# Micro metal-gear servo with a serial bus

**Who needs it, and why**
- Builders of small walking robots, arms and grippers put ten or more servos in one machine. They want one shared data line, position feedback, and gears that survive a fall.
- The product is a position-controlled micro servo motor with metal gears, for existing horns and brackets.
- Volume: 50,000 a year.

**Must fit**
- Panel cut-out 23.6 × 12.6 mm; four M2 screws on 28 × 7 mm.
- Output axis 5.9 mm from the cut-out's middle, along its length; shaft end 11.1 mm above the panel.
- 25-tooth, 5 mm horn spline with an M2.5 screw.
- At most 36 mm over the mounting ears and 22 mm behind the panel's front face.
- At most 21 g with lead and horn.

**Must do, at 7.4 V**
- Peak torque 0.59 N m; lasting torque 0.18 N m (1.8 kg on a 10 mm arm).
- 462 degrees a second with a free horn (0.13 s for 60 degrees).
- Travel over a full turn, with position read at switch-on in steps of 0.1 degree or finer.
- Free play at the horn: 1 degree at most.

**Supply and data**
- 6 to 8.4 V DC, never above 2 A.
- One-wire, half-duplex serial data; each servo has its own address.
- The lead can be changed without opening the case.

**Use**
- Dry rooms up to 35 °C.
- Loads mostly stay below the lasting torque; falls and jams stall the servo now and then.
- Users open it with a screwdriver to regrease the gears.

**Our shop**
- We make small geared drives. Our hobs cut nothing finer than module 0.3, and our moulds place a seat within a 0.095 mm zone at best.

# The design

## How much motor fits through the slot

The cut-out is 12.6 mm wide, so I make the case 12.1 mm thick and stand a 12 mm coreless motor in it. Its winding has no iron, so it doesn't cog in small moves. It gives 4.4 mN m at 1.5 A and runs 23,000 rpm unloaded at 7.4 V.

A 10 mm can would leave real walls, but it has 0.69 of the cross-section. At about 0.69 of the torque it needs a ratio near 360, and 23,000 / 360 = 64 rpm. The brief asks for 77 rpm.

I limit the current to 1.48 A, which gives 4.34 mN m. With 60% left after the gears, and 91% of that after the output's bushes, the ratio must be 0.59 / (0.00434 × 0.6 × 0.91) = 249. At 77 rpm the motor then turns at 19,200 rpm, which leaves a sixth of its torque for friction.

## Four meshes on four axes

Three stages would need 6.3:1 each, or 57 teeth against 9. At module 0.25 that wheel is 14.2 mm across its pitch circle, wider than the case. At module 0.18 it is still 10.3 mm there, which fills the 10.4 mm gear room before the tips are added, and the last teeth carry about a fifth more root load.

So there are four stages: 9:46, 11:46, 9:36 and 12:35, together 249:1. Modules rise from 0.18 to 0.2 and then 0.25 as the torque grows. The first and third gears share a centre pin 6.0 mm from the output, and the second gear runs on an end pin 5.7 mm further back. The largest wheel is 9.5 mm across.

The end pin lies only 0.75 mm from the motor's axis, so it can't reach down to the deck: the motor pinion is in the way. A bridge in the case spans that pinion and holds the pin's foot. The second gear has a hollow drum that sits over the bridge.

## The centre pin at a stall

The output's bushes rub, so the last mesh carries 0.59 N m / 0.91 / 4.375 mm = 148 N. The third wheel adds 49 N in the same direction, so the pin takes 197 N. Taken as one load between bushes 5.15 mm apart, that bends it with 228 N mm: 1,220 MPa in a 1.24 mm pin, but 2,190 MPa in a 1.02 mm one. I use 1.24 mm inside the gears and taper to 1.02 mm at the tip. Both pins are bearing steel, 100Cr6, hardened and ground.

The upper end pushes with 130 N. Bare in plastic, the tip would press with 150 MPa; a brass bush 2.5 mm across brings that to 61 MPa. The end pin gets the same bush, and the centre pin's foot stands in a longer one in the deck.

## A neck under the upper bush

The output gear runs in two bronze bushes, a 5 × 8 × 2 one under the roof and a 2 × 5 × 2.5 one in the deck. The third wheel reaches under the upper bush, to within 1.29 mm of the output axis. The shaft therefore has a 2.4 mm neck there, with 0.09 mm to spare. Torsion at a stall is up to 239 MPa; with bending and the fillet I estimate 780 MPa, still to be tested.

With the load on a 10 mm horn, ball bearings of these sizes would take up to 53 N and 31 N at the lasting torque, which they stand. At a stall that becomes 173 N and 100 N, beyond their static ratings. The bushes turn freely on the shaft, with 0.01 mm of clearance. Their friction may take about 9% of the peak torque, and as the last mesh must push that much harder, they take up to 181 N and 107 N. The lower one is pressed hardest: between its chamfers, 107 N on 2 × 2.3 mm is 23 MPa, against some 40 MPa that CuSn8 stands in slow turning.

Bushes must stand in line. The lower one lets the shaft lean by 0.01 / 2.3 × 8.15 = 0.035 mm at the upper one. Moulded seats can stand further out than that and make the shaft bind, so the boring of the last mesh's seats must bring these two in line as well.

## Teeth finer than our hobs

At module 0.3 the output wheel would be 11.2 mm across, in a gear room 10.4 mm wide. The teeth must stay finer than we can hob, so all the gears we make are metal-injection moulded in 16MnCr5. That also lets the second gear's wheel, drum and pinion be one piece. Two pinions are moulded apart from their wheels and pressed in by their own ground-down teeth.

The bores that run on the pins are drilled and sized before hardening, as few hones are so small. The first wheel is lightly loaded and stays soft, with brass plating; the rest are case-hardened.

I estimate 400 MPa at the root and 1,500 MPa on the flank of the last mesh at the lasting torque, and 1,310 and 2,730 MPa at a stall. The flanks are at their endurance limit, so stalls can't be daily work. Even for few cycles case-hardened flanks are allowed only about 1.6 × 1,500 = 2,400 MPa, so before release the last mesh needs a face of about 2.1 mm instead of 1.6 mm, for which room has to be found.

## A case with almost no wall

The case is PA6-GF30, injection moulded in three pieces. Two shells split lengthwise would each hold half of every seat. Here one middle body holds the motor, both pin feet and the output's lower bush, so one moulding sets the first mesh. The top cover holds the upper ends.

Beside the motor 0.03 mm of wall would remain at most, and none once both faces have draft. I leave a window on each side there, and a third in the end wall, where about 0.4 mm would remain. Dry rooms allow this.

Our seat scatter is the weak point: I estimate that 15% of trains would run tight, mostly in the last mesh, and shafts that bind in the output's bushes come on top. More backlash would take the free play further past 1 degree, so the core pins must be corrected from the first mouldings, except at the last mesh, whose seats are to be bored.

## Reading a whole turn

A potentiometer has a gap in its track, so it can't read the full circle. A 4 × 1.5 mm magnet hangs on the output shaft's lower end instead, 1.7 mm above a control board with a 12-bit Hall angle chip. The magnet's nylon carrier is keyed by a flat and snaps into a groove.

The board lies beside the motor, on two tight pegs. Two soldered wires run under the motor to its tags. A keyed three-pin socket faces an opening in the end wall, so the lead unplugs from outside.

## Closing it, and opening it again

1. The output's lower bush, the deck bush and the pins go into the middle body from above; the motor goes in from below and is bonded.
2. The first gear goes on, then the second. The third gear hooks into the output gear's neck, and the two go down together.
3. The magnet carrier is pressed on from below while the spline stands on an anvil.
4. The train is greased and the top cover lowered, with its three bushes already pressed in. The board follows, its wires are soldered, and the bottom cover goes on.
5. Four 1 × 20 mm screws pass through the bottom cover and the middle body and form their threads in the top cover.

The case grips the output's bushes, and the shaft only slides in them: with the screws out, the top cover should lift off by hand for regreasing and take its bushes along.

## Check against the brief

- **Cut-out, holes, axis, spline:** met; 23.1 × 12.1 mm at the widest in 23.6 × 12.6 mm, 2.5 mm holes on 28 × 7 mm, axis at 5.9 mm, 25 teeth, M2.5.
- **Room:** met; 32 mm of 36 over the ears, 19.2 mm of 22 behind the panel, shaft end 11.1 mm above it.
- **Mass:** not shown yet; I estimate 19 g with lead and horn, against 21 g, and the first servos must be weighed.
- **Peak torque:** missed once the motor is warm; by calculation it is only just reached at 7.4 V with a cold one, and only if bridge, shunt and wires add less than 7.4 / 1.48 − 7.4 / 1.5 = 0.07 ohm, which is to be worked out and tested. With the bushes' friction it takes 1.48 A, and the motor draws only 1.5 A at a stall. In a room at 35 °C the winding is some 15 degrees warmer and has 6% more resistance: it draws 1.5 / 1.06 = 1.42 A, which gives 0.59 × 1.42 / 1.48 = 0.57 N m. So before release the motor needs a winding with a tenth fewer, thicker turns. That draws up to 1.5 / 0.9² = 1.85 A cold and needs 1.48 / 0.9 = 1.64 A for the peak, so the current limits must then be set again. The spare 1.85 / 1.64 = 1.13 is used up once the winding reaches about 50 °C, so how long a peak can last, and whether the turns must be fewer still, has to be worked out. For stalls the last mesh also needs its wider face. The model still has the present winding and face. Shocks from falls are to be tested. At 6 V the motor draws only 1.2 A and gives about 0.49 N m.
- **Lasting torque:** to be tested for heat at 35 °C and for flank life. At 0.45 A the winding makes 1 W; the controller falls back to that current after a second's stall and switches off at 70 °C.
- **Speed:** to be tested; it holds if friction takes no more than a sixth of the motor's torque.
- **Travel and reading:** met; no stop, and steps of 360 / 4096 = 0.09 degree. The accuracy over the turn is to be tested.
- **Free play:** missed. The gears and pins alone leave 0.9 degree at drawn sizes and about 1.0 on average over the tolerance bands, and the 0.01 mm of clearance in the bronze bushes adds 0.01 / 4.375 rad = 0.13 degree. Servos must be sorted at the final test, but that alone would reject well over half. So before release the seats that space the last mesh must be bored after moulding, in the middle body and the top cover, and the mesh set closer. How truly the seats can be bored, how close the mesh can then stand and whether that holds 1 degree have still to be worked out. The model still has moulded seats and the last mesh at its wider spacing.
- **Supply:** met; 6 to 8.4 V, about 1.5 A at most, or 1.64 A with the thicker winding, of the 2 A allowed.
- **Data and address:** data met, by one half-duplex wire; the address is to be kept in the controller, whose firmware has still to be written for it.
- **Lead:** met; it plugs in from outside.
- **Regreasing:** four screws open the case; whether the cover comes off by hand is to be tested with the output's two bushes furthest out of line.
- **50,000 a year:** the processes suit it, but the time for boring 100,000 mouldings has to be worked out; the yield of free-running trains is to be tested.

design.py (build123d, millimetres) builds the pieces and their assembly, and ends with product, the parts list, where each made piece names the folder of its shop programs. Its other words: bodies: what moves as one, the first standing still; joins: how the copies of a body hold; joints: a tree, each at 0 in the pose drawn; couples: gears, screws, belts and cables; cables: drawn only; order: each copy with the way it comes from, and how far; show: about six seconds of the product at work; yearly: how many are made in a year; spec: the ratings, loads, sizes and flows of such a product; drives: what moves each axis; tools: tool points with their payload; tolerances: datums, sizes and fits that matter, by piece. Part 1 of 2:

FILE: design.py
"""Micro bus servo: coreless motor, four spur stages and a 25-tooth output in a three-piece case.

The servo's own frame: X along the case toward the output end, Y across it, Z along the output
axis from the bottom face."""
from collections import namedtuple
from math import acos, cos, degrees, pi, radians, sin, tan

from build123d import *


# ---- Gear train ----
# Topping: modules off the tip. Thinning: mm off each tooth, for backlash; least in the two meshes next to the output.
FAST_THINNING, SLOW_THINNING = 0.015, 0.007
Gear = namedtuple("Gear", "module teeth shift topping thinning", defaults=[0, FAST_THINNING])
MOTOR_PINION, FIRST_WHEEL = Gear(0.18, 9, 0.45, 0.05), Gear(0.18, 46, -0.45)
FIRST_PINION, SECOND_WHEEL = Gear(0.2, 11, 0.3, 0.25), Gear(0.2, 46, -0.3)  # the pinion's tips stay outside the output wheel's
SECOND_PINION, THIRD_WHEEL = Gear(0.25, 9, 0.45, 0.06, SLOW_THINNING), Gear(0.25, 36, -0.15, 0, SLOW_THINNING)
THIRD_PINION, OUTPUT_WHEEL = Gear(0.25, 12, 0.4, 0, SLOW_THINNING), Gear(0.25, 35, 0.1, 0, SLOW_THINNING)
PRESSURE_ANGLE = 20


def centres(a, b):
    return a.module * ((a.teeth + b.teeth) / 2 + a.shift + b.shift)


def tip_d(gear):
    return gear.module * (gear.teeth + 2 * (1 + gear.shift - gear.topping))


OUTPUT_X = 5.9
CENTRE_X = OUTPUT_X - centres(THIRD_PINION, OUTPUT_WHEEL)
END_X = CENTRE_X - centres(FIRST_PINION, SECOND_WHEEL)
MOTOR_X = CENTRE_X - centres(MOTOR_PINION, FIRST_WHEEL)

LEAD_IN = 0.3  # where one piece has the whole lead-in
TIP_LEAD, MOUTH_LEAD = 0.2, 0.1  # where walls are thin, it is shared between the tip and the mouth that it enters
END_PLAY = 0.05
END_BORE, CENTRE_BORE = 1.03, 1.25  # the centre pin is thicker inside the gears than at its tip, for the 197 N of a stall
PIN_PLAY = 0.01  # greased; with the teeth's backlash it leaves the output 0.9 degrees of play, to which its bushes add 0.13
END_PIN_D, CENTRE_PIN_D = END_BORE - PIN_PLAY, CENTRE_BORE - PIN_PLAY
PIN_TOP, END_PIN_L, CENTRE_PIN_L = 25.0, 4.8, 7.9
PIN_GRIP = 0.01  # of each pin's foot
STUB_GRIP = 0.025  # of a pinion's ground-down teeth in its wheel
FIRST_CLOSURE, THIRD_CLOSURE = 0.02, 0.01  # each pinion's bore is sized this much over, as the wheel's grip closes it
FIRST_PINION_BORE, THIRD_PINION_BORE = CENTRE_BORE + FIRST_CLOSURE, CENTRE_BORE + THIRD_CLOSURE
FIRST_Z, FIRST_FACE, FIRST_BORE, FIRST_L = 18.75, 0.6, 2.0, 1.95
FIRST_END_D, FIRST_END_H = 1.9, 0.2  # the pinion's teeth run out in a cone, well under the output wheel
THIRD_Z, THIRD_FACE, THIRD_BORE = 22.75, 1.0, 3.0
TRAIN_TOP = THIRD_Z + THIRD_FACE
THIRD_L = TRAIN_TOP - FIRST_Z - FIRST_L - END_PLAY
SECOND_Z, SECOND_FACE = 19.7, 0.7
SECOND_L = TRAIN_TOP - SECOND_Z
DRUM_D, DRUM_H, DRUM_EDGE = 7.0, 2.6, 0.3
DRUM_ROOM_D, DRUM_ROOM_H = 5.6, 1.8  # hollow over the bridge
BUSH_D, BUSH_L, BUSH_GRIP = 2.5, 1.25, 0.02  # knurled outside
BUSH_Z = TRAIN_TOP + 2 * END_PLAY
DECK_BUSH_BORE, DECK_BUSH_TOP = CENTRE_PIN_D - PIN_GRIP, FIRST_Z - END_PLAY  # the first gear rests on it
DECK_BUSH_L = DECK_BUSH_TOP - PIN_TOP + CENTRE_PIN_L
TIP_L, TAPER_L = PIN_TOP - TRAIN_TOP - END_PLAY, 0.4  # the centre pin's thin end, and the taper that leads the gears from it onto the body

# ---- Output gear and its bearings, two bronze bushes (bore, outside, width) ----
UPPER_BEARING, UPPER_Z = (5, 8, 2), 24.4
LOWER_BEARING, LOWER_Z = (2, 5, 2.5), 16.0
LOWER_TOP = LOWER_Z + LOWER_BEARING[2]
UPPER_TOP = UPPER_Z + UPPER_BEARING[2]
PLATING, BEARING_PLAY = 0.002, 0.01  # nickel on the output gear, a side; the plated shaft's clearance in each bush
JOURNAL_D = UPPER_BEARING[0] - BEARING_PLAY - 2 * PLATING
LOWER_JOURNAL_D = LOWER_BEARING[0] - BEARING_PLAY - 2 * PLATING
TAIL_D = LOWER_BEARING[0] - 0.05  # passes freely through the lower bearing, and leads its seat in
TAIL_Z, FLAT_TOP, FLAT_DEPTH = 13.0, 15.8, 0.3  # the flat keys the magnet carrier
CATCH_Z, CATCH_W, CATCH_D = 13.7, 0.8, 1.75  # groove for the carrier's bead
HUB_D, HUB_Z = 2.8, LOWER_TOP + 2 * END_PLAY  # the gap keeps the case from clamping the gear between its bushes
OUTPUT_Z, OUTPUT_FACE = 20.9, 1.6
NECK_D, NECK_R = 2.4, 0.3  # as thick as the third wheel allows, which passes under the bearing
COLLAR_D, COLLAR_H = 5.6, 0.3
SPLINE_TEETH, SPLINE_D, SPLINE_DEPTH = 25, 4.95, 0.25  # 25T / 5 mm servo horn spline
SPLINE_L, SPLINE_TOP, SPLINE_EDGE = 3.8, 30.3, 0.4
HORN_THREAD, HORN_DEPTH = 2.5, 3.6  # M2.5 horn screw
HORN_DRILL, HORN_DRILL_DEPTH, HORN_SINK = 2.05, 4.5, 2.9

# ---- Case ----
CASE_L, CASE_W, CASE_R = 23.1, 12.1, 1.1  # at the lower seam, where it is widest
DRAFT = 0.5
LOWER_SEAM, UPPER_SEAM, ROOF = 7.7, 18.2, 25.5
COVER_L, COVER_W, COVER_R = 23.0, 12.0, 1.0
FLOOR, DECK_Z = 0.9, 17.2
FLOOR_EDGE, ROOF_EDGE = 0.4, 0.6
SCREW_PITCH = (20.7, 9.6)
SCREW_D, SCREW_L, SCREW_HEAD_D, SCREW_HEAD_H = 1.0, 20, 1.8, 0.6
SCREW_HOLE, SCREW_PILOT, PILOT_DEPTH = 1.1, 0.85, 3.5
WAIST_Z = (LOWER_SEAM + UPPER_SEAM) / 2
RELIEF_DEPTH, RELIEF_R = 1.1, 1.2
WINDOW_W, END_WINDOW_W, WINDOW_Z = 4.0, 2.2, 2.6
OPENING_W, OPENING_H = 4.8, 2.3
DIMPLE_D, DIMPLE_DEPTH, GATE_D = 1.9, 0.15, 0.8
ROOM_X, ROOM_Y, ROOM_CORNER, ROOM_START = 10.7, 5.1, 2.45, 0.3  # the room for the board
PARTITION, PASSAGE_W = 0.9, 6.8  # the wall round the motor, and the wires' way through it
RIB_X, RIB_W, RIB_REACH, PEG_RIB_REACH = 7.7, 1.0, 0.55, 1.7  # the board lies between a pair of ribs in the cover and one in the body
PEG_HOLE, PEG_GRIP, PEG_PITCH, PEG_L = 0.9, 0.08, 8.0, 1.2  # two tight pegs keep the angle chip from turning
RIDGE_W, RIDGE_H, CRUSH = 0.5, 0.4, 0.1  # ridges on the cover's ribs, which the screws crush against the board
LAP_X, LAP_L, LAP_W, LAP_H = 5.0, 3.0, 0.45, 0.9  # half lap between body and bottom cover
FIT = 0.04  # a side, between mouldings
GEAR_ROOM = (21.6, 10.4, 2.3)  # length, width, corner: 0.2 clear of the wheels
LIP_W, LIP_H = 0.65, 0.6
DECK_HOLE_D, DECK_HOLE_X, DECK_HOLE_PITCH = 1.0, 9.2, 4.4
BRIDGE_D, PINION_ROOM_D = 4.6, 2.4
SEAT_WALL, LOWER_GRIP, UPPER_GRIP = 0.9, 0.04, 0.05  # the output's bushes stay in their seats when the case is opened
CEILING, SLOPE_WALL = BUSH_Z + 2 * END_PLAY, 1.0
SLOPE_X, SLOPE_END_Z, SLOPE_BLEND = -6.4, 22.5, 2.0
SLOPE = (ROOF - SLOPE_END_Z) / (SLOPE_X + COVER_L / 2)
TAB_Z, TAB_T, TAB_SPAN, TAB_R, TAB_BLEND = 19.2, 1.1, 32.0, 0.8, 0.4
TAB_HOLE_D, TAB_PITCH = 2.5, (28, 7)  # for M2 mounting screws
SLOT_W, SLOT_DEPTH, SLOT_EDGE = 1.8, 3.2, 0.5
STEP_D, STEP_TOP, BOSS_D, BOSS_TOP, BOSS_EDGE, OUTPUT_HOLE = 10.6, 25.9, 9.4, 27.1, 0.6, 5.4
PAD_TOP, PAD_W, PAD_END_X, PAD_FOOT_X, PAD_BLEND, ROUND_PAD_D = 25.8, 5.2, -7.6, -9.6, 2.0, 4.2
GROOVE_W, GROOVE_DEPTH, ROOF_DIMPLE_X = 0.7, 0.2, -4.3

# ---- Motor ----
MOTOR_D, CAN_Z, MOTOR_TOP, CAP_H = 12.0, 3.5, 16.4, 0.8
POCKET_D = MOTOR_D + 0.04  # bond line
NOSE_D, NOSE_H, SHAFT_D, STOP_D = 4.0, 0.8, 0.8, 6.5
NOSE_GRIP = 0.01  # the nose is tight in the deck, and so sets the first mesh
DOWEL_D, DOWEL_Y, DOWEL_L, FACE_HOLE = 1.0, 3.6, 0.6, (1.1, 0.8)  # a peg in a hole of the can's face clocks the tags
WINDING_D, WINDING_T, WINDING_L, AIR_GAP = 10.6, 0.5, 10.5, 0.15  # the cup winding
KEY_W, KEY_H, KEY_NOTCH = 1.0, 0.5, (1.6, 0.4)  # the cap's key in the can's rim, and the notch under it
MOTOR_PINION_Z, MOTOR_PINION_FACE = 18.55, 0.95
PINION_ROOM_TOP = MOTOR_PINION_Z + MOTOR_PINION_FACE + 4 * END_PLAY
TAG_PITCH, TAG_SIZE = 5.2, (1.0, 0.3, 1.1)
WIRE_D, WIRE_Z, WIRE_BEND = 0.7, 1.9, 2.15
RED_HOLE, BLUE_HOLE = (2.9, -1.7), (3.4, -4.15)  # in the board
FILM_T, FILM_Z, FILM_H, FILM_ARC = 0.06, 4.2, 4.0, 60

# ---- Sensor and board ----
MAGNET_D, MAGNET_H, MAGNET_Z = 4.0, 1.5, 10.2
CUP_D, CUP_H, STEM_D, CARRIER_GRIP, BEAD_D = 5.6, 2.3, 3.6, 0.06, 1.8
LUG_W, LUG_H = 1.2, 0.4  # over the flat of the bore: the press tool clocks the carrier by it
BOARD_T, BOARD_PLAY, BOARD_START, BOARD_MOTOR_GAP = 0.8, 0.1, -0.6, 0.25
# Hirose DF52-3S-0.8H, for the plug DF52-3P-0.8C on AWG 28
SOCKET_SIZE, SOCKET_MOUTH, SOCKET_PITCH = (2.77, 4.6, 1.75), (2.1, 3.4, 1.2), 0.8
SOCKET_TAIL, SOCKET_TAB = (0.6, 0.25, 0.12), (1.2, 0.55, 0.15)
SOCKET_X = 8.6

UP = (Align.CENTER, Align.CENTER, Align.MIN)
DOWN = (Align.CENTER, Align.CENTER, Align.MAX)


def level(z):
    return Plane.XY.offset(z)


def toothed(gear):
    """An involute outline with a tooth on +X."""
    m, z, shift, angle = gear.module, gear.teeth, gear.shift, radians(PRESSURE_ANGLE)
    base, root, tip = m * z / 2 * cos(angle), m * (z / 2 - 1.25 + shift), tip_d(gear) / 2
    thick = pi / 2 + 2 * shift * tan(angle) - gear.thinning / m

    def at(r, turn):
        return Vector(r * cos(turn), r * sin(turn))

    def half(r):
        roll = acos(min(base / r, 1))
        return thick / z + tan(angle) - angle - tan(roll) + roll

    low = root + 0.25 * m  # the root is rounded below this
    foot = max(base, low)
    radii = [foot + (tip - foot) * (k / 4) ** 1.5 for k in range(5)]
    edges, pitch = [], 2 * pi / z
    for middle in (k * pitch for k in range(z)):
        for side in (-1, 1):
            edges.append(Edge.make_spline([at(r, middle + side * half(r)) for r in radii]))
            if foot > low:
                edges.append(Edge.make_line(at(low, middle + side * half(foot)), at(foot, middle + side * half(foot))))
        edges.append(Edge.make_three_point_arc(at(tip, middle - half(tip)), at(tip, middle), at(tip, middle + half(tip))))
        edges.append(Edge.make_three_point_arc(at(low, middle + half(foot)), at(root, middle + pitch / 2), at(low, middle + pitch - half(foot))))
    outline = Face(Wire.combine(edges)[0])
    return outline if outline.normal_at().Z > 0 else -outline


def spline_outline(z):
    """Straight-sided serrations with a land on each tooth and in each groove."""
    pitch, tip = 2 * pi / SPLINE_TEETH, SPLINE_D / 2
    corners = [(tip, -0.12), (tip, 0.12), (tip - SPLINE_DEPTH, 0.42), (tip - SPLINE_DEPTH, 0.58)]
    with BuildSketch(level(z)) as outline:
        Polygon([(r * cos((k + share) * pitch), r * sin((k + share) * pitch)) for k in range(SPLINE_TEETH) for r, share in corners], align=None)
    return outline.sketch


def end_cone(z, end_d, outside_d, height):
    """The section of the ring that is taken off the end of a pinion or spline at z."""
    with BuildSketch(Plane.XZ) as section:
        Polygon((end_d / 2, z), (outside_d - end_d / 2, z), (outside_d - end_d / 2, z - 2 * height), align=None)
    return section.sketch


def case_outline():
    with BuildSketch(level(LOWER_SEAM)) as outline:
        RectangleRounded(CASE_L, CASE_W, CASE_R)
    return outline.sketch


def gear_room_outline(z, inset=0.0):
    """The gear room in plan: its corners cut inside the screws."""
    length, width, corner = GEAR_ROOM
    with BuildSketch(level(z)) as outline:
        Rectangle(length, width)
        chamfer(outline.vertices(), corner)
        fillet(outline.vertices(), 1.2)
        if inset:
            offset(amount=-inset)
    return outline.sketch


def board_room_outline(z, start, motor_d, inset=0.0):
    """The room beside the motor in plan."""
    x, y = ROOM_X - inset, ROOM_Y - inset
    with BuildSketch(level(z)) as outline:
        Polygon((start, -y), (x - ROOM_CORNER, -y), (x, ROOM_CORNER - y), (x, y - ROOM_CORNER), (x - ROOM_CORNER, y), (start, y), align=None)
        with Locations((MOTOR_X, 0)):
            Circle(motor_d / 2, mode=Mode.SUBTRACT)
    return outline.sketch


def ribbed_room_outline(z, reach, inset=0.0):
    with BuildSketch(level(z)) as outline:
        add(board_room_outline(0, ROOM_START, POCKET_D + 2 * PARTITION, inset))
        with Locations((RIB_X, ROOM_Y), (RIB_X, -ROOM_Y)):
            Rectangle(RIB_W, 2 * reach, mode=Mode.SUBTRACT)
    return outline.sketch


def motor_pocket_outline(z):
    """The can's pocket with the three windows, where no wall would be left."""
    with BuildSketch(level(z)) as outline:
        with Locations((MOTOR_X, 0)):
            Circle(POCKET_D / 2)
            Rectangle(WINDOW_W, CASE_W + 2)
            Rectangle(CASE_L / 2, END_WINDOW_W, align=(Align.MAX, Align.CENTER))
    return outline.sketch


def pocket_lead_in(way):
    """The mouth of the can's pocket at the lower seam, chamfered where the wall is thick enough. Way: 1 in the body, -1 in the cover."""
    with BuildPart() as lead:
        with Locations(Location((MOTOR_X, 0, LOWER_SEAM), (90 - 90 * way, 0, 90))):
            Cone(POCKET_D / 2 + LEAD_IN, POCKET_D / 2 - LEAD_IN, 4 * LEAD_IN, align=UP)
        with Locations((0, 0, LOWER_SEAM)):
            Box(2 * ROOM_X, 2 * ROOM_Y, 2, mode=Mode.INTERSECT)
            with GridLocations(*SCREW_PITCH, 2, 2):
                Cylinder(SCREW_HOLE / 2 + PARTITION, 2, mode=Mode.SUBTRACT)
    return lead.part


def lap_outline(z, play=0.0):
    with BuildSketch(level(z)) as outline:
        with Locations((LAP_X, ROOM_Y + LAP_W / 2), (LAP_X, -ROOM_Y - LAP_W / 2)):
            Rectangle(LAP_L + 2 * play, LAP_W + 2 * play)
    return outline.sketch


def relief_outline():
    with BuildSketch() as outline:
        with GridLocations(SCREW_PITCH[0] + 2 * RELIEF_R, SCREW_PITCH[1] + 2 * RELIEF_R, 2, 2):
            RectangleRounded(4 * RELIEF_R, 4 * RELIEF_R, RELIEF_R)
    return outline.sketch


def peg(diameter, length):
    """A peg that hangs from z = 0, with a tapered tip."""
    with BuildPart() as part:
        Cylinder(diameter / 2, length, align=DOWN)
        chamfer(part.edges().group_by(Axis.Z)[0], LEAD_IN, TIP_LEAD)
    return part.part


def make_bottom_cover():
    with BuildPart() as cover:
        extrude(case_outline(), amount=LOWER_SEAM, dir=(0, 0, -1), taper=DRAFT)
        fillet(cover.edges().group_by(Axis.Z)[0], FLOOR_EDGE)
        # Corner reliefs for the screw heads
        extrude(relief_outline(), amount=RELIEF_DEPTH, mode=Mode.SUBTRACT)
        with BuildSketch(level(RELIEF_DEPTH)):
            with GridLocations(*SCREW_PITCH, 2, 2):
                Circle(SCREW_HOLE / 2)
        extrude(amount=LOWER_SEAM, taper=-DRAFT, mode=Mode.SUBTRACT)
        with Locations((0, 0, RELIEF_DEPTH)):
            with GridLocations(*SCREW_PITCH, 2, 2):
                Cone(SCREW_HOLE / 2 + MOUTH_LEAD, SCREW_HOLE / 2 - MOUTH_LEAD, 2 * MOUTH_LEAD, align=UP, mode=Mode.SUBTRACT)
        # Motor pocket, with a ledge under the cap and a well for its tags
        extrude(motor_pocket_outline(WINDOW_Z), amount=LOWER_SEAM, taper=-DRAFT, mode=Mode.SUBTRACT)
        add(pocket_lead_in(-1), mode=Mode.SUBTRACT)
        with Locations((MOTOR_X, 0, FLOOR)):
            Cylinder(POCKET_D / 2 - PARTITION, WINDOW_Z, align=UP, mode=Mode.SUBTRACT)
        # Room under the board, and the wires' passage to it
        extrude(ribbed_room_outline(LOWER_SEAM, RIB_REACH), amount=LOWER_SEAM - FLOOR, dir=(0, 0, -1), taper=DRAFT, mode=Mode.SUBTRACT)
        with BuildSketch(level(FLOOR)):
            Rectangle(-MOTOR_X, PASSAGE_W)
        extrude(amount=LOWER_SEAM, taper=-DRAFT, mode=Mode.SUBTRACT)
        # The floor is thicker round the corner reliefs
        with BuildPart():
            extrude(board_room_outline(FLOOR / 2, RIB_X, POCKET_D, -0.2), amount=RELIEF_DEPTH + FLOOR / 2)
            with Locations((0, 0, FLOOR)):
                Box(CASE_L, 2 * (ROOM_Y - ROOM_CORNER - 0.5), WINDOW_Z, align=UP, mode=Mode.SUBTRACT)
            extrude(relief_outline(), amount=RELIEF_DEPTH, mode=Mode.SUBTRACT)
        extrude(lap_outline(LOWER_SEAM, FIT), amount=-LAP_H - 0.1, mode=Mode.SUBTRACT)
        # The ribs end in crush ridges, which take up the scatter of the board's thickness
        ridge_z = LOWER_SEAM + CRUSH - RIDGE_H
        with Locations((RIB_X, 0, ridge_z)):
            Box(2 * RIB_W, 2 * ROOM_Y, RIDGE_H, align=UP, mode=Mode.SUBTRACT)
        with BuildSketch(Plane.XZ.offset(ROOM_Y - RIB_REACH / 2), Plane.XZ.offset(RIB_REACH / 2 - ROOM_Y)):
            with Locations((RIB_X, ridge_z)):
                Trapezoid(RIDGE_W, RIDGE_H, 65, align=(Align.CENTER, Align.MIN))
        extrude(amount=RIB_REACH / 2 - BOARD_PLAY / 2, both=True)
        # Opening for the bus plug
        with Locations((CASE_L / 2, 0, LOWER_SEAM)):
            Box(3, OPENING_W, OPENING_H, align=DOWN, mode=Mode.SUBTRACT)
        # Gate dimple with its pip
        with BuildSketch():
            Circle(DIMPLE_D / 2)
            Circle(GATE_D / 2, mode=Mode.SUBTRACT)
        extrude(amount=DIMPLE_DEPTH, mode=Mode.SUBTRACT)
    return cover.part


def make_middle_body():
    board_top, bridge_top = LOWER_SEAM + BOARD_T, SECOND_Z + DRUM_ROOM_H - END_PLAY
    seat_d, seat_z = LOWER_BEARING[1] + 2 * SEAT_WALL, LOWER_Z - SEAT_WALL
    with BuildPart() as body:
        extrude(case_outline(), amount=UPPER_SEAM - LOWER_SEAM, taper=DRAFT)
        extrude(motor_pocket_outline(DECK_Z), amount=DECK_Z - LOWER_SEAM, dir=(0, 0, -1), taper=-DRAFT, mode=Mode.SUBTRACT)
        add(pocket_lead_in(1), mode=Mode.SUBTRACT)
        # Sensor room, and the board's recess at its mouth
        extrude(ribbed_room_outline(board_top, PEG_RIB_REACH, BOARD_PLAY), amount=DECK_Z - board_top, taper=DRAFT, mode=Mode.SUBTRACT)
        extrude(board_room_outline(LOWER_SEAM, BOARD_START - BOARD_PLAY, MOTOR_D - 1), amount=BOARD_T, mode=Mode.SUBTRACT)
        # The partition is relieved, so that the two ribs bear on the board; each ends in a peg
        with BuildSketch(level(board_top)):
            with Locations((BOARD_START - BOARD_PLAY, 0)):
                Rectangle(RIB_X / 2, 2 * ROOM_Y, align=(Align.MIN, Align.CENTER))
        extrude(amount=BOARD_PLAY, mode=Mode.SUBTRACT)
        with Locations((RIB_X, 0, board_top)):
            with GridLocations(0, PEG_PITCH, 1, 2):
                add(peg(PEG_HOLE + PEG_GRIP, PEG_L))
        # Tongues of the half lap, with tapered ends
        extrude(lap_outline(LOWER_SEAM), amount=LEAD_IN - LAP_H)
        extrude(lap_outline(LOWER_SEAM + LEAD_IN - LAP_H), amount=LEAD_IN, dir=(0, 0, -1), taper=25)
        # Screw holes, cored from both ends; the screws find them by their pointed tips
        with BuildSketch(level(WAIST_Z)):
            with GridLocations(*SCREW_PITCH, 2, 2):
                Circle(SCREW_HOLE / 2)
        extrude(amount=UPPER_SEAM - WAIST_Z, both=True, mode=Mode.SUBTRACT)
        # Lip that locates the top cover
        extrude(gear_room_outline(UPPER_SEAM, FIT), amount=LIP_H)
        chamfer(body.edges().group_by(Axis.Z)[-1], LEAD_IN)
        extrude(gear_room_outline(UPPER_SEAM, FIT + LIP_W), amount=LIP_H, mode=Mode.SUBTRACT)
        # Bridge over the motor pinion, clear of the first wheel
        with BuildSketch(level(UPPER_SEAM)):
            with Locations((END_X, 0)):
                Circle(BRIDGE_D / 2)
            with Locations((CENTRE_X, 0)):
                Circle(tip_d(FIRST_WHEEL) / 2 + 0.2, mode=Mode.SUBTRACT)
        extrude(amount=bridge_top - UPPER_SEAM, taper=2 * DRAFT)
        # Boss and seat of the deck bush, and the end pin's seat
        with Locations((CENTRE_X, 0, DECK_BUSH_TOP - 2 * END_PLAY)):
            Cylinder(BUSH_D / 2 + SEAT_WALL, DECK_BUSH_TOP - 2 * END_PLAY - MOTOR_TOP, align=DOWN)
            CounterSinkHole(BUSH_D / 2, BUSH_D / 2 + MOUTH_LEAD, DECK_BUSH_L - 2 * END_PLAY, 90)
        with Locations((END_X, 0, bridge_top)):
            CounterSinkHole((END_PIN_D - PIN_GRIP) / 2, END_PIN_D / 2 + MOUTH_LEAD, bridge_top - PIN_TOP + END_PIN_L, 90)
        # Stop for the can with its peg, the nose's seat and room for the pinion
        with Locations((MOTOR_X, DOWEL_Y, DECK_Z)):
            add(peg(DOWEL_D, DECK_Z - MOTOR_TOP + DOWEL_L))
        with Locations((MOTOR_X, 0, MOTOR_TOP)):
            Cylinder(STOP_D / 2, DECK_Z - MOTOR_TOP, align=UP)
            Cylinder(PINION_ROOM_D / 2, PINION_ROOM_TOP - MOTOR_TOP, align=UP, mode=Mode.SUBTRACT)
        with Locations(Location((MOTOR_X, 0, MOTOR_TOP), (180, 0, 0))):
            CounterSinkHole((NOSE_D - NOSE_GRIP) / 2, NOSE_D / 2 + LEAD_IN, NOSE_H + END_PLAY, 90)
        # Seat of the output's lower bush: its shoulder bears on the rim only
        with Locations((OUTPUT_X, 0, seat_z)):
            Cylinder(seat_d / 2, LOWER_TOP - seat_z, align=UP)
        with Locations((OUTPUT_X, 0, LOWER_TOP)):
            CounterSinkHole((LOWER_BEARING[1] - LOWER_GRIP) / 2, LOWER_BEARING[1] / 2 + LEAD_IN, LOWER_BEARING[2], 90)
            Hole(LOWER_BEARING[1] / 2 - 0.4, LOWER_TOP - seat_z)
        with Locations((DECK_HOLE_X, 0, UPPER_SEAM)):
            with GridLocations(0, DECK_HOLE_PITCH, 1, 2):
                Hole(DECK_HOLE_D / 2, UPPER_SEAM - DECK_Z)
    return body.part


def slope_z(x):
    return ROOF - SLOPE * (SLOPE_X - x)


def roof_profile(z, drop=0.0):
    """All that lies above a roof at height z, which slopes at the motor end: its side view."""
    far, knee = COVER_L, SLOPE_X - (ROOF - drop - z) / SLOPE
    with BuildSketch(Plane.XZ) as profile:
        Polygon((-far, slope_z(-far) - drop), (knee, z), (far, z), (far, 2 * ROOF), (-far, 2 * ROOF), align=None)
    return profile.sketch


def make_top_cover():
    tab_top = TAB_Z + TAB_T
    with BuildPart() as room:
        loft([gear_room_outline(UPPER_SEAM), gear_room_outline(CEILING, (CEILING - UPPER_SEAM) * tan(radians(DRAFT)))], ruled=True)
        extrude(roof_profile(CEILING, SLOPE_WALL), amount=COVER_W, both=True, mode=Mode.SUBTRACT)
    with BuildPart() as cover:
        with BuildSketch(level(tab_top)):
            RectangleRounded(COVER_L, COVER_W, COVER_R)
        extrude(amount=ROOF - tab_top, taper=DRAFT)
        extrude(roof_profile(ROOF), amount=COVER_W, both=True, mode=Mode.SUBTRACT)
        fillet(cover.edges().filter_by(Axis.Y).group_by(Axis.Z)[-1].sort_by(Axis.X)[0], SLOPE_BLEND)
        roof = [face for face in cover.faces() if face.normal_at().Z > 0.5]
        fillet([edge for face in roof for edge in face.edges() if abs(edge.center().Y) > 1 or abs(edge.center().X) > COVER_L / 2 - 1], ROOF_EDGE)
        # Mounting tabs, blended into the end walls, and the skirt
        with Locations((0, 0, TAB_Z)):
            Box(TAB_SPAN + 2, COVER_W + 2, TAB_T, align=UP)
        fillet(cover.faces().filter_by(Plane.XY).sort_by(Axis.Z)[1].inner_wires()[0].edges(), TAB_BLEND)
        with BuildSketch(level(TAB_Z)) as tabs:
            RectangleRounded(TAB_SPAN, COVER_W, TAB_R)
            with GridLocations(TAB_SPAN, 0, 2, 1):
                SlotOverall(2 * SLOT_DEPTH, SLOT_W, mode=Mode.SUBTRACT)
            fillet([v for v in tabs.vertices() if abs(v.X) > TAB_SPAN / 2 - 0.1 and abs(v.Y) < SLOT_W], SLOT_EDGE)
            with GridLocations(*TAB_PITCH, 2, 2):
                Circle(TAB_HOLE_D / 2, mode=Mode.SUBTRACT)
        extrude(amount=ROOF, mode=Mode.INTERSECT)
        with BuildSketch(level(UPPER_SEAM)):
            RectangleRounded(COVER_L, COVER_W, COVER_R)
        extrude(amount=TAB_Z - UPPER_SEAM)
        # Shallow field on the roof, with the pads over the two pins
        with BuildSketch(level(ROOF - GROOVE_DEPTH)):
            with Locations(((PAD_END_X + OUTPUT_X) / 2, 0)):
                Rectangle(OUTPUT_X - PAD_END_X, PAD_W + 2 * GROOVE_W)
        extrude(amount=GROOVE_DEPTH, mode=Mode.SUBTRACT)
        with BuildPart(mode=Mode.ADD) as pad:
            with BuildSketch(Plane.XZ) as side:
                Polygon((PAD_FOOT_X, slope_z(PAD_FOOT_X) - 0.1), (CENTRE_X, CEILING), (CENTRE_X, PAD_TOP), (PAD_END_X, PAD_TOP), align=None)
                fillet(side.vertices().group_by(Axis.Y)[-1].sort_by(Axis.X)[0], PAD_BLEND)
            extrude(amount=PAD_W / 2, both=True)
            with Locations((CENTRE_X, 0, ROOF)):
                Cylinder(ROUND_PAD_D / 2 + GROOVE_W, 4, mode=Mode.SUBTRACT)
            with Locations((ROOF_DIMPLE_X, 0, PAD_TOP)):
                Hole(DIMPLE_D / 2, DIMPLE_DEPTH)
                Cylinder(GATE_D / 2, DIMPLE_DEPTH, align=DOWN)
        with BuildSketch(level(CEILING)):
            SlotCenterPoint(((CENTRE_X + OUTPUT_X) / 2, 0), (OUTPUT_X, 0), ROUND_PAD_D)
        extrude(amount=PAD_TOP - CEILING)
        # Stepped boss over the upper bearing
        with BuildSketch(Plane((OUTPUT_X, 0, 0), (1, 0, 0), (0, -1, 0))) as boss:
            Polygon((0, CEILING), (STEP_D / 2, CEILING), (STEP_D / 2, STEP_TOP), (BOSS_D / 2, STEP_TOP), (BOSS_D / 2, BOSS_TOP), (0, BOSS_TOP), align=None)
            fillet(boss.vertices().group_by(Axis.Y)[-1].sort_by(Axis.X)[-1], BOSS_EDGE)
            fillet(boss.vertices().group_by(Axis.X)[-1].sort_by(Axis.Y)[-1], BOSS_EDGE / 2)
        revolve(axis=Axis((OUTPUT_X, 0, 0), (0, 0, 1)))
        add(room.part, mode=Mode.SUBTRACT)
        # Seat of the output's upper bush: its shoulder bears on the rim only
        with Locations(Location((OUTPUT_X, 0, CEILING), (180, 0, 0))):
            CounterSinkHole((UPPER_BEARING[1] - UPPER_GRIP) / 2, UPPER_BEARING[1] / 2 + LEAD_IN, UPPER_TOP - CEILING, 90)
        with Locations((OUTPUT_X, 0, CEILING)):
            Cylinder(UPPER_BEARING[1] / 2 - 0.5, UPPER_TOP + 0.1 - CEILING, align=UP, mode=Mode.SUBTRACT)
            Cylinder(OUTPUT_HOLE / 2, BOSS_TOP - CEILING, align=UP, mode=Mode.SUBTRACT)
        # Room for the second pinion, seats of the bushes and pilot holes of the screws
        with Locations((END_X, 0, CEILING)):
            Cylinder(tip_d(SECOND_PINION) / 2 + 0.2, 2, align=DOWN, mode=Mode.SUBTRACT)
        with Locations((CENTRE_X, 0, CEILING), (END_X, 0, CEILING)):
            Cylinder(BUSH_D / 2, BUSH_Z + BUSH_L - CEILING, align=UP, mode=Mode.SUBTRACT)
            Cone(BUSH_D / 2 + MOUTH_LEAD, BUSH_D / 2, MOUTH_LEAD, align=UP, mode=Mode.SUBTRACT)
        with Locations((0, 0, UPPER_SEAM)):
            with GridLocations(*SCREW_PITCH, 2, 2):
                Cylinder(SCREW_PILOT / 2, PILOT_DEPTH, align=UP, mode=Mode.SUBTRACT)
                Cone(SCREW_HOLE / 2, SCREW_PILOT / 2, LEAD_IN, align=UP, mode=Mode.SUBTRACT)
    return cover.part


def plain_wheel(gear, face, bore):
    with BuildPart() as wheel:
        extrude(toothed(gear), amount=face)
        with Locations((0, 0, face)):
            CounterSinkHole(bore / 2, bore / 2 + MOUTH_LEAD, face, 90)
    return wheel.part


def stubbed_pinion(gear, length, wheel_bore, stub_l):
    """A pinion, not yet bored, whose lower end is ground down to go into its wheel."""
    stub_r, tip_r = (wheel_bore + STUB_GRIP) / 2, tip_d(gear) / 2
    with BuildPart() as pinion:
        extrude(toothed(gear), amount=length)
        with BuildSketch(Plane.XZ):
            Polygon((stub_r - MOUTH_LEAD, 0), (tip_r + 1, 0), (tip_r + 1, stub_l), (stub_r, stub_l), (stub_r, MOUTH_LEAD), align=None)
        revolve(axis=Axis.Z, mode=Mode.SUBTRACT)
    return pinion.part


def make_first_wheel():
    return plain_wheel(FIRST_WHEEL, FIRST_FACE, FIRST_BORE)


def make_first_pinion(stock=0.0):
    with BuildPart() as pinion:
        add(stubbed_pinion(FIRST_PINION, FIRST_L, FIRST_BORE + 2 * stock, FIRST_FACE))
        revolve(end_cone(FIRST_L, FIRST_END_D, tip_d(FIRST_PINION), FIRST_END_H), Axis.Z, mode=Mode.SUBTRACT)
        with Locations(Rot(180, 0, 0)):
            CounterSinkHole(FIRST_PINION_BORE / 2, FIRST_PINION_BORE / 2 + MOUTH_LEAD, FIRST_L, 90)
    return pinion.part


def make_second_gear():
    with BuildPart() as gear:
        Cylinder(DRUM_D / 2, DRUM_H, align=UP)
        chamfer(gear.edges().group_by(Axis.Z)[-1], DRUM_EDGE)
        extrude(toothed(SECOND_WHEEL), amount=SECOND_FACE)
        extrude(level(DRUM_H) * toothed(SECOND_PINION), amount=SECOND_L - DRUM_H)
        # The third wheel slides into mesh over this chamfer
        revolve(end_cone(SECOND_L, tip_d(SECOND_PINION) - 2 * TIP_LEAD, tip_d(SECOND_PINION), MOUTH_LEAD), Axis.Z, mode=Mode.SUBTRACT)
        Cylinder(DRUM_ROOM_D / 2, DRUM_ROOM_H, align=UP, mode=Mode.SUBTRACT)
        with Locations(Location((0, 0, DRUM_ROOM_H), (180, 0, 0))):
            CounterSinkHole(END_BORE / 2, END_BORE / 2 + MOUTH_LEAD, SECOND_L, 90)
    return gear.part


def make_third_wheel():
    return plain_wheel(THIRD_WHEEL, THIRD_FACE, THIRD_BORE)


def make_third_pinion(stock=0.0):
    with BuildPart() as pinion:
        add(stubbed_pinion(THIRD_PINION, THIRD_L, THIRD_BORE + 2 * stock, THIRD_FACE))
        with Locations((0, 0, THIRD_L)):
            CounterSinkHole(THIRD_PINION_BORE / 2, THIRD_PINION_BORE / 2 + MOUTH_LEAD, THIRD_L, 90)
    return pinion.part


def flat_profile():
    """What the flat takes off the output's tail, with a ramp that leads the carrier's key on."""
    flat_x = TAIL_D / 2 - FLAT_DEPTH
    with BuildSketch(Plane.XZ) as profile:
        Polygon((flat_x - TIP_LEAD, TAIL_Z), (TAIL_D, TAIL_Z), (TAIL_D, FLAT_TOP), (flat_x, FLAT_TOP), (flat_x, TAIL_Z + 2 * TIP_LEAD), align=None)
    return profile.sketch


def make_output_gear():
    tail_r, seat_r, journal_r = TAIL_D / 2, LOWER_JOURNAL_D / 2, JOURNAL_D / 2
    wheel_top, collar_z, spline_z = OUTPUT_Z + OUTPUT_FACE, UPPER_Z - COLLAR_H, SPLINE_TOP - SPLINE_L
    with BuildPart() as gear:
        with BuildSketch(Plane.XZ) as shaft:
            Polygon((0, TAIL_Z), (tail_r - LEAD_IN, TAIL_Z), (tail_r, TAIL_Z + LEAD_IN), (tail_r, FLAT_TOP), (seat_r, LOWER_Z), (seat_r, HUB_Z),
                    (HUB_D / 2, HUB_Z), (HUB_D / 2, OUTPUT_Z), (COLLAR_D / 2, OUTPUT_Z), (COLLAR_D / 2, wheel_top),
                    (NECK_D / 2, wheel_top), (NECK_D / 2, collar_z), (COLLAR_D / 2, collar_z), (COLLAR_D / 2, UPPER_Z - END_PLAY),
                    (journal_r, UPPER_Z - END_PLAY), (journal_r, spline_z), (0, spline_z), align=None)
            fillet([corner for corner in shaft.vertices() if abs(corner.X - NECK_D / 2) < 0.01], NECK_R)
            with Locations((CATCH_D / 2, CATCH_Z)):
                Rectangle(tail_r, CATCH_W, align=Align.MIN, mode=Mode.SUBTRACT)
        revolve(axis=Axis.Z)
        extrude(level(OUTPUT_Z) * toothed(OUTPUT_WHEEL), amount=OUTPUT_FACE)
        extrude(spline_outline(spline_z), amount=SPLINE_L)
        revolve(end_cone(SPLINE_TOP, SPLINE_D - 2 * SPLINE_EDGE, SPLINE_D, SPLINE_EDGE), Axis.Z, mode=Mode.SUBTRACT)
        extrude(flat_profile(), amount=TAIL_D, both=True, mode=Mode.SUBTRACT)
        with Locations((0, 0, SPLINE_TOP)):
            CounterSinkHole(HORN_THREAD / 2, HORN_SINK / 2, HORN_DEPTH, 90)
            Hole(HORN_DRILL / 2, HORN_DRILL_DEPTH)
    return gear.part


def centre_pin_profile():
    body, tip, tip_z = CENTRE_PIN_D / 2, END_PIN_D / 2, CENTRE_PIN_L - TIP_L
    return [(body - TIP_LEAD, 0), (body, TIP_LEAD), (body, tip_z - TAPER_L), (tip, tip_z), (tip, CENTRE_PIN_L - TIP_LEAD), (tip - TIP_LEAD, CENTRE_PIN_L)]


def make_centre_pin():
    with BuildPart() as pin:
        with BuildSketch(Plane.XZ):
            Polygon((0, 0), *centre_pin_profile(), (0, CENTRE_PIN_L), align=None)
        revolve(axis=Axis.Z)
    return pin.part


def make_end_pin():
    with BuildPart() as pin:
        Cylinder(END_PIN_D / 2, END_PIN_L, align=UP)
        chamfer(pin.edges().filter_by(GeomType.CIRCLE), TIP_LEAD)
    return pin.part


def knurled_bush(bore, length):
    """A bush with its mouth at z = 0; the other end goes into the moulding first."""
    with BuildPart() as bush:
        Cylinder((BUSH_D + BUSH_GRIP) / 2, length, align=UP)
        chamfer(bush.edges().group_by(Axis.Z)[-1], TIP_LEAD)
        with Locations(Rot(180, 0, 0)):
            CounterSinkHole(bore / 2, bore / 2 + MOUTH_LEAD, length, 90)
    return bush.part


def make_pin_bush():
    return knurled_bush(END_BORE, BUSH_L)


def make_deck_bush():
    return knurled_bush(DECK_BUSH_BORE, DECK_BUSH_L)


def make_magnet_carrier():
    height, catch, bore_r = FLAT_TOP - MAGNET_Z, CATCH_Z - MAGNET_Z, (TAIL_D - CARRIER_GRIP) / 2
    with BuildPart() as carrier:
        Cylinder(CUP_D / 2, CUP_H, align=UP)
        Box(CUP_D / 2 + LUG_H, LUG_W, CUP_H, align=(Align.MIN, Align.CENTER, Align.MIN))
        with BuildSketch(level(CUP_H)):
            Circle(STEM_D / 2)
        extrude(amount=height - CUP_H, taper=2 * DRAFT)
        with Locations(Rot(180, 0, 0)):
            CounterSinkHole(MAGNET_D / 2 + 0.02, MAGNET_D / 2 + TIP_LEAD, MAGNET_H, 90)
        # Keyed bore, with a bead that springs into the shaft's groove; the key stops at the end of the shaft's flat
        with BuildPart(mode=Mode.SUBTRACT):
            with BuildSketch(Plane.XZ):
                Polygon((0, 0), (bore_r, 0), (bore_r, catch), (BEAD_D / 2, catch + CATCH_W / 4), (BEAD_D / 2, catch + CATCH_W / 2),
                        (bore_r, catch + CATCH_W), (bore_r, height - LEAD_IN), (bore_r + LEAD_IN, height), (0, height), align=None)
            revolve(axis=Axis.Z)
            with Locations((TAIL_D / 2 - FLAT_DEPTH, 0, 0)):
                Box(STEM_D, STEM_D, height, align=(Align.MIN, Align.CENTER, Align.MIN), mode=Mode.SUBTRACT)
    return carrier.part


def board_outline():
    with BuildSketch() as outline:
        add(board_room_outline(0, BOARD_START, MOTOR_D + 2 * BOARD_MOTOR_GAP, BOARD_PLAY))
    return outline.sketch


def make_control_board():
    with BuildPart() as board:
        extrude(board_outline(), amount=BOARD_T)
        with Locations((RIB_X, 0, BOARD_T)):
            with GridLocations(0, PEG_PITCH, 1, 2):
                Hole(PEG_HOLE / 2)
    return board.part


# ---- Bought parts ----
def make_case_screw():
    with BuildPart() as screw:
        Cylinder(SCREW_HEAD_D / 2, SCREW_HEAD_H, align=UP)
        fillet(screw.edges().group_by(Axis.Z)[-1], 0.3)
        Cylinder(SCREW_D / 2, SCREW_L, align=DOWN)
        chamfer(screw.edges().group_by(Axis.Z)[0], 0.2)
        # Cross recess, PH00
        for plane in (Plane.XZ, Plane.YZ):
            with BuildSketch(plane):
                Polygon((-0.25, 0.05), (0.25, 0.05), (0.7, SCREW_HEAD_H), (-0.7, SCREW_HEAD_H), align=None)
            extrude(amount=0.17, both=True, mode=Mode.SUBTRACT)
    return screw.part


def plain_bush(bore, outside, width):
    with BuildPart() as bush:
        Cylinder(outside / 2, width, align=UP)
        Hole(bore / 2)
        chamfer(bush.edges().filter_by(GeomType.CIRCLE), MOUTH_LEAD)
    return bush.part


def make_upper_bush():
    return plain_bush(*UPPER_BEARING)


def make_lower_bush():
    return plain_bush(*LOWER_BEARING)


def make_motor_can():
    length = MOTOR_TOP - CAN_Z
    with BuildPart() as can:
        Cylinder(MOTOR_D / 2, length, align=UP)
        fillet(can.edges().group_by(Axis.Z)[-1], 0.3)
        with Locations((0, 0, length)):
            Cylinder(NOSE_D / 2, NOSE_H, align=UP)
        with Locations((0, DOWEL_Y, length)):
            Cylinder(FACE_HOLE[0] / 2, FACE_HOLE[1], align=DOWN, mode=Mode.SUBTRACT)
        Hole(SHAFT_D / 2 + 0.02)
        # The winding's gap between can and fixed magnet
        with BuildSketch(Plane.XZ):
            outer, inner = WINDING_D / 2 + AIR_GAP, WINDING_D / 2 - WINDING_T - AIR_GAP
            Polygon((0, 0), (outer, 0), (outer, WINDING_L + 1), (inner, WINDING_L + 1), (inner, 2), (0, 2), align=None)
        revolve(axis=Axis.Z, mode=Mode.SUBTRACT)
        with GridLocations(0, MOTOR_D, 1, 2):
            Box(KEY_W, 1, KEY_H, align=UP, mode=Mode.SUBTRACT)
    return can.part


def make_motor_cap():
    with BuildPart() as cap:
        Cylinder(MOTOR_D / 2 - 0.15, CAP_H, align=DOWN)
        with Locations((0, 0, -CAP_H)):
            with GridLocations(0, MOTOR_D - 0.55, 1, 2):
                Box(KEY_W, 0.45, CAP_H + KEY_H, align=UP)
            with GridLocations(0, MOTOR_D, 1, 2):
                Box(KEY_NOTCH[0], 2 * KEY_NOTCH[1], CAP_H, align=UP, mode=Mode.SUBTRACT)
            with GridLocations(0, TAG_PITCH, 1, 2):
                Box(*TAG_SIZE, align=DOWN)  # solder tags
    return cap.part


def make_motor_rotor():
    with BuildPart() as rotor:
        with Locations((0, 0, 0.7)):
            Cylinder(WINDING_D / 2, WINDING_L, align=UP)
        with Locations((0, 0, 1.5)):
            Cylinder(WINDING_D / 2 - WINDING_T, WINDING_L, align=UP, mode=Mode.SUBTRACT)
        Cylinder(SHAFT_D / 2, MOTOR_PINION_Z + MOTOR_PINION_FACE - CAN_Z - END_PLAY, align=UP)
    return rotor.part


def make_motor_pinion():
    with BuildPart() as pinion:
        extrude(toothed(MOTOR_PINION), amount=MOTOR_PINION_FACE)
        Hole(SHAFT_D / 2)
    return pinion.part


def make_magnet():
    with BuildPart() as magnet:
        Cylinder(MAGNET_D / 2, MAGNET_H, align=UP)
        chamfer(magnet.edges().filter_by(GeomType.CIRCLE), 0.1)
    return magnet.part


def make_insulating_film():
    with BuildPart() as film:
        with BuildSketch(Plane.XZ.rotated((0, 0, -FILM_ARC / 2))):
            with Locations((MOTOR_D / 2, 0)):
                Rectangle(FILM_T, FILM_H, align=Align.MIN)
        revolve(axis=Axis.Z, revolution_arc=FILM_ARC)
    return film.part


def make_bus_socket():
    length, width, height = SOCKET_SIZE
    depth, mouth_w, mouth_h = SOCKET_MOUTH
    with BuildPart() as socket:
        Box(*SOCKET_SIZE, align=DOWN)
        with Locations(((length - depth) / 2, 0, -height / 2)):
            Box(*SOCKET_MOUTH, mode=Mode.SUBTRACT)
        with Locations(((length - depth) / 2, 0, (mouth_h - height) / 2)):
            with GridLocations(0, mouth_w, 1, 2):
                Box(depth, 0.7, 0.5)  # keys
        with GridLocations(0, SOCKET_PITCH, 1, 3):
            with Locations((-0.3, 0, -height / 2)):
                Box(length - 1.2, 0.15, 0.4)  # contact blades
            with Locations((-length / 2, 0, 0)):
                Box(*SOCKET_TAIL, align=DOWN)
        # Hold-down tabs
        with Locations(((length - SOCKET_TAB[0]) / 2, 0, 0)):
            with GridLocations(0, width - SOCKET_TAB[1] / 2, 1, 2):
                Box(*SOCKET_TAB, align=DOWN)
    return socket.part


# ---- Places ----
LYING = Location((0, 0, CASE_W / 2), (-90, 0, 0))
AXIS, BACK, ALONG, ACROSS = [0, 1, 0], [0, -1, 0], [1, 0, 0], [0, 0, 1]


def on(x, z, turn=0.0):
    """The place of a piece on the case's centre line."""
    return LYING * Pos(x, 0, z) * Rot(0, 0, turn)


def spot(x, y, z):
    return [round(v, 3) for v in (LYING * Pos(x, y, z)).position]


def meshed(gear, mate, mate_turn, toward):
    """How far a gear is turned to mesh with its mate, from which it lies in the direction toward."""
    return toward + 180 + 180 / gear.teeth - (mate_turn - toward) * mate.teeth / gear.teeth

THIRD_TURN = meshed(THIRD_PINION, OUTPUT_WHEEL, 0, 180)
SECOND_TURN = meshed(SECOND_PINION, THIRD_WHEEL, THIRD_TURN, 180)
FIRST_TURN = meshed(FIRST_PINION, SECOND_WHEEL, SECOND_TURN, 0)
MOTOR_TURN = meshed(MOTOR_PINION, FIRST_WHEEL, FIRST_TURN, 180)

if __name__ == "__main__":
    screw, bush = make_case_screw(), make_pin_bush()
    assembly = Compound(children=[
        LYING * make_middle_body(),  # Middle body-1
        LYING * make_top_cover(),  # Top cover-1
        LYING * make_bottom_cover(),  # Bottom cover-1
        *[LYING * corner * Location((0, 0, RELIEF_DEPTH), (180, 0, 25)) * screw for corner in GridLocations(*SCREW_PITCH, 2, 2)],  # Case screw
        on(MOTOR_X, CAN_Z) * make_motor_can(),  # Motor can-1
        on(MOTOR_X, CAN_Z) * make_motor_cap(),  # Motor cap-1
        on(MOTOR_X, CAN_Z + END_PLAY) * make_motor_rotor(),  # Motor rotor-1
        on(MOTOR_X, MOTOR_PINION_Z, MOTOR_TURN) * make_motor_pinion(),  # Motor pinion-1
        on(CENTRE_X, PIN_TOP - CENTRE_PIN_L) * make_centre_pin(),  # Centre pin-1
        on(END_X, PIN_TOP - END_PIN_L) * make_end_pin(),  # End pin-1
        on(CENTRE_X, DECK_BUSH_TOP) * Rot(180, 0, 0) * make_deck_bush(),  # Deck bush-1
        *[on(x, BUSH_Z) * bush for x in (CENTRE_X, END_X)],  # Pin bush
        on(CENTRE_X, FIRST_Z, FIRST_TURN) * make_first_wheel(),  # First wheel-1
        on(CENTRE_X, FIRST_Z, FIRST_TURN) * make_first_pinion(),  # First pinion-1
        on(END_X, SECOND_Z, SECOND_TURN) * make_second_gear(),  # Second gear-1
        on(CENTRE_X, TRAIN_TOP, THIRD_TURN) * Rot(180, 0, 0) * make_third_wheel(),  # Third wheel-1
        on(CENTRE_X, TRAIN_TOP, THIRD_TURN) * Rot(180, 0, 0) * make_third_pinion(),  # Third pinion-1
        on(OUTPUT_X, 0) * make_output_gear(),  # Output gear-1
        on(OUTPUT_X, UPPER_Z) * make_upper_bush(),  # Upper bush-1
        on(OUTPUT_X, LOWER_Z) * make_lower_bush(),  # Lower bush-1
        on(OUTPUT_X, MAGNET_Z) * make_magnet_carrier(),  # Magnet carrier-1
        on(OUTPUT_X, MAGNET_Z) * make_magnet(),  # Magnet-1
        on(MOTOR_X, FILM_Z) * make_insulating_film(),  # Insulating film-1
        on(0, LOWER_SEAM) * make_control_board(),  # Control board-1
        on(SOCKET_X, LOWER_SEAM) * make_bus_socket(),  # Bus socket-1
    ])

MOTOR = "coreless motor 12 x 14 with 9-tooth pinion, 7.4 V, 23000 rpm, stall 1.5 A and 4.4 mN m"
CASE_PLASTIC, GEAR_STEEL, PIN_STEEL, BUSH_BRASS = "PA6-GF30", "case-hardening steel 16MnCr5", "bearing steel 100Cr6", "brass C360"
CASE = {"material": CASE_PLASTIC, "finish": "#1b1b1c plastic"}
MOTOR_PARTS = ["Motor can-1", "Motor cap-1", "Motor rotor-1", "Motor pinion-1"]
SCREWS = [f"Case screw-{k}" for k in range(1, 5)]
BEARING_SEAT_BAND, SEAT_BAND, SEAT_ZONE = "JS11", [-0.035, 0.035], 0.095  # size and position of the moulded seats
BUSH_BORE_BAND, GEAR_BORE_BAND, GEAR_BORE_ZONE = [-0.01, 0.002], [-0.009, 0.012], 0.035  # of the sized bores


def shaft_joint(name, x, **more):
    return {"name": name, "type": "hinge", "on": "case", "moves": name, "at": spot(x, 0, OUTPUT_Z), "axis": AXIS, **more}


def gauged_bore(z, diameter, band, **more):
    return {"at": [0, 0, z], "d": diameter, "size": band, **more}


def gauged_seat(x, z, diameter, band=SEAT_BAND):
    return {"at": [x, 0, z], "d": diameter, "size": band, "position": SEAT_ZONE}


def mesh(follows, pinion, drive, wheel, between):
    return {"follows": follows, "drive": drive, "ratio": -wheel.teeth / pinion.teeth, "between": between}


def motor_wire(side, colour, hole, *way):
    """From a tag, under the motor and in a bow up to its hole in the board."""
    tag = ((MOTOR_X + TAG_SIZE[0] / 2, side * TAG_PITCH / 2, WIRE_Z), ALONG)
    points = (tag, ((hole[0] - WIRE_BEND, side * TAG_PITCH / 2, WIRE_Z), ALONG), *way, ((*hole, LOWER_SEAM), AXIS))
    return {"d": WIRE_D, "finish": colour, "through": [["case", spot(*point), heading] for point, heading in points]}


RED_WIRE = motor_wire(1, "red plastic", RED_HOLE, ((RED_HOLE[0], TAG_PITCH / 2 - WIRE_BEND, WIRE_Z), ACROSS), ((*RED_HOLE, WIRE_Z + WIRE_BEND), AXIS))
BLUE_WIRE = motor_wire(-1, "blue plastic", BLUE_HOLE, ((BLUE_HOLE[0], -TAG_PITCH / 2, WIRE_Z + WIRE_BEND), AXIS))

product = {
    "name": "Micro bus servo, coreless, metal gears",
    "yearly": 50000,
    "pieces": {
        "Top cover": {"folder": "top_cover", **CASE},
        "Middle body": {"folder": "middle_body", **CASE},
        "Bottom cover": {"folder": "bottom_cover", **CASE},
        "First wheel": {"folder": "first_wheel", "material": GEAR_STEEL, "finish": "brass"},
        "First pinion": {"folder": "first_pinion", "material": GEAR_STEEL, "finish": "steel"},
        "Second gear": {"folder": "second_gear", "material": GEAR_STEEL, "finish": "steel"},
        "Third wheel": {"folder": "third_wheel", "material": GEAR_STEEL, "finish": "steel"},
        "Third pinion": {"folder": "third_pinion", "material": GEAR_STEEL, "finish": "steel"},
        "Output gear": {"folder": "output_gear", "material": GEAR_STEEL, "finish": "nickel"},
        "Centre pin": {"folder": "centre_pin", "material": PIN_STEEL, "finish": "steel"},
        "End pin": {"folder": "end_pin", "material": PIN_STEEL, "finish": "steel"},
        "Pin bush": {"folder": "pin_bush", "material": BUSH_BRASS, "finish": "brass"},
        "Deck bush": {"folder": "deck_bush", "material": BUSH_BRASS, "finish": "brass"},
        "Magnet carrier": {"folder": "magnet_carrier", "material": "PA6", "finish": "white plastic"},
        "Control board": {"folder": "control_board", "material": "FR4", "finish": "green"},
        "Case screw": {"bought": "thread-forming screw 1 x 20, pan head 1.8, cross recess PH00", "material": "steel", "finish": "nickel", "grams": 0.13,
                       "threads": [{"male": True, "d": SCREW_D, "pitch": -0.25, "from": [0, 0, 5 - SCREW_L], "to": [0, 0, -SCREW_L]}]},
        "Upper bush": {"bought": "plain bearing bush 5 x 8 x 2, bore H6, turned to order", "material": "bronze CuSn8", "finish": "brass", "grams": 0.53},
        "Lower bush": {"bought": "plain bearing bush 2 x 5 x 2.5, bore H6, turned to order", "material": "bronze CuSn8", "finish": "brass", "grams": 0.36},
        "Motor can": {"bought": MOTOR, "material": "steel, nickel plated", "finish": "nickel", "grams": 7.0},
        "Motor cap": {"bought": MOTOR, "material": "PBT with brushes and tinned tags", "finish": "#2a2a2c plastic", "grams": 0.3},
        "Motor rotor": {"bought": MOTOR, "material": "copper winding on a steel shaft", "finish": "copper", "grams": 0.9},
        "Motor pinion": {"bought": MOTOR, "material": "brass", "finish": "brass", "grams": 0.014},
        "Magnet": {"bought": "neodymium disc magnet 4 x 1.5, magnetised across its diameter", "material": "NdFeB", "finish": "nickel", "grams": 0.14},
        "Insulating film": {"bought": "self-adhesive polyimide tape 4 x 0.06", "material": "polyimide", "finish": "#c8801e plastic", "grams": 0.002},
        "Bus socket": {"bought": "wire-to-board socket Hirose DF52-3S-0.8H, 3 pins, 0.8 mm pitch, side entry, keyed, 2 A", "material": "LCP", "finish": "black plastic", "grams": 0.03},
    },
    "bodies": {
        "case": ["Middle body-1"],
        "output": ["Output gear-1", "Magnet carrier-1", "Magnet-1"],
        "third gear": ["Third wheel-1", "Third pinion-1"],
        "second gear": ["Second gear-1"],
        "first gear": ["First wheel-1", "First pinion-1"],
        "rotor": ["Motor rotor-1", "Motor pinion-1"],
    },
    "joins": [
        ["First pinion-1", "First wheel-1", "press"],
        ["Third pinion-1", "Third wheel-1", "press"],
        ["Centre pin-1", "Deck bush-1", "press"],  # both pins stand on the floors of their seats, and the top cover traps them
        ["End pin-1", "Middle body-1", "press"],
        ["Deck bush-1", "Middle body-1", "press"],  # all three brass bushes by their knurl
        ["Pin bush-1", "Top cover-1", "press"],
        ["Pin bush-2", "Top cover-1", "press"],
        ["Upper bush-1", "Top cover-1", "press"],  # both bronze bushes against their seats' shoulders
        ["Lower bush-1", "Middle body-1", "press"],
        ["Magnet carrier-1", "Output gear-1", "press"],  # also keyed by the flat and held by its bead
        ["Magnet-1", "Magnet carrier-1", "glue"],
        ["Motor can-1", "Middle body-1", "glue"],
        ["Insulating film-1", "Motor can-1", "glue"],
        ["Bus socket-1", "Control board-1", "solder"],
        ["Control board-1", "Middle body-1", "press"],  # on the two pegs
    ],
    "joints": [
        shaft_joint("output", OUTPUT_X, range=[-180, 180]),
        shaft_joint("third gear", CENTRE_X),
        shaft_joint("second gear", END_X),
        shaft_joint("first gear", CENTRE_X),
        shaft_joint("rotor", MOTOR_X),
    ],
    "couples": [
        mesh("third gear", THIRD_PINION, "output", OUTPUT_WHEEL, ["Third pinion-1", "Output gear-1"]),
        mesh("second gear", SECOND_PINION, "third gear", THIRD_WHEEL, ["Second gear-1", "Third wheel-1"]),
        mesh("first gear", FIRST_PINION, "second gear", SECOND_WHEEL, ["First pinion-1", "Second gear-1"]),
        mesh("rotor", MOTOR_PINION, "first gear", FIRST_WHEEL, ["Motor pinion-1", "First wheel-1"]),
    ],
    # These seats and bores set the gears' centres and the output's backlash; the carrier's bore must grip its shaft.
    "tolerances": {
        "Top cover": {"features": [gauged_seat(OUTPUT_X, UPPER_Z + UPPER_BEARING[2] / 2, UPPER_BEARING[1] - UPPER_GRIP, BEARING_SEAT_BAND),
                                   *[gauged_seat(x, BUSH_Z + BUSH_L / 2, BUSH_D) for x in (CENTRE_X, END_X)]]},
        "Middle body": {"features": [gauged_seat(OUTPUT_X, LOWER_Z + LOWER_BEARING[2] / 2, LOWER_BEARING[1] - LOWER_GRIP, BEARING_SEAT_BAND),
                                     gauged_seat(CENTRE_X, DECK_BUSH_TOP - DECK_BUSH_L / 2, BUSH_D),
                                     gauged_seat(END_X, PIN_TOP - END_PIN_L + LEAD_IN, END_PIN_D - PIN_GRIP),
                                     gauged_seat(MOTOR_X, MOTOR_TOP + NOSE_H, NOSE_D - NOSE_GRIP)]},
        "First pinion": {"features": [gauged_bore(FIRST_L / 2, FIRST_PINION_BORE, GEAR_BORE_BAND, position=GEAR_BORE_ZONE)]},
        "Second gear": {"features": [gauged_bore(DRUM_H, END_BORE, GEAR_BORE_BAND, position=GEAR_BORE_ZONE)]},
        "Third pinion": {"features": [gauged_bore(THIRD_L / 2, THIRD_PINION_BORE, GEAR_BORE_BAND, position=GEAR_BORE_ZONE)]},
        "Pin bush": {"features": [gauged_bore(BUSH_L / 2, END_BORE, BUSH_BORE_BAND)]},
        "Magnet carrier": {"features": [gauged_bore(z - MAGNET_Z, TAIL_D - CARRIER_GRIP, SEAT_BAND) for z in (TAIL_Z, FLAT_TOP - 2 * LEAD_IN)]},
    },
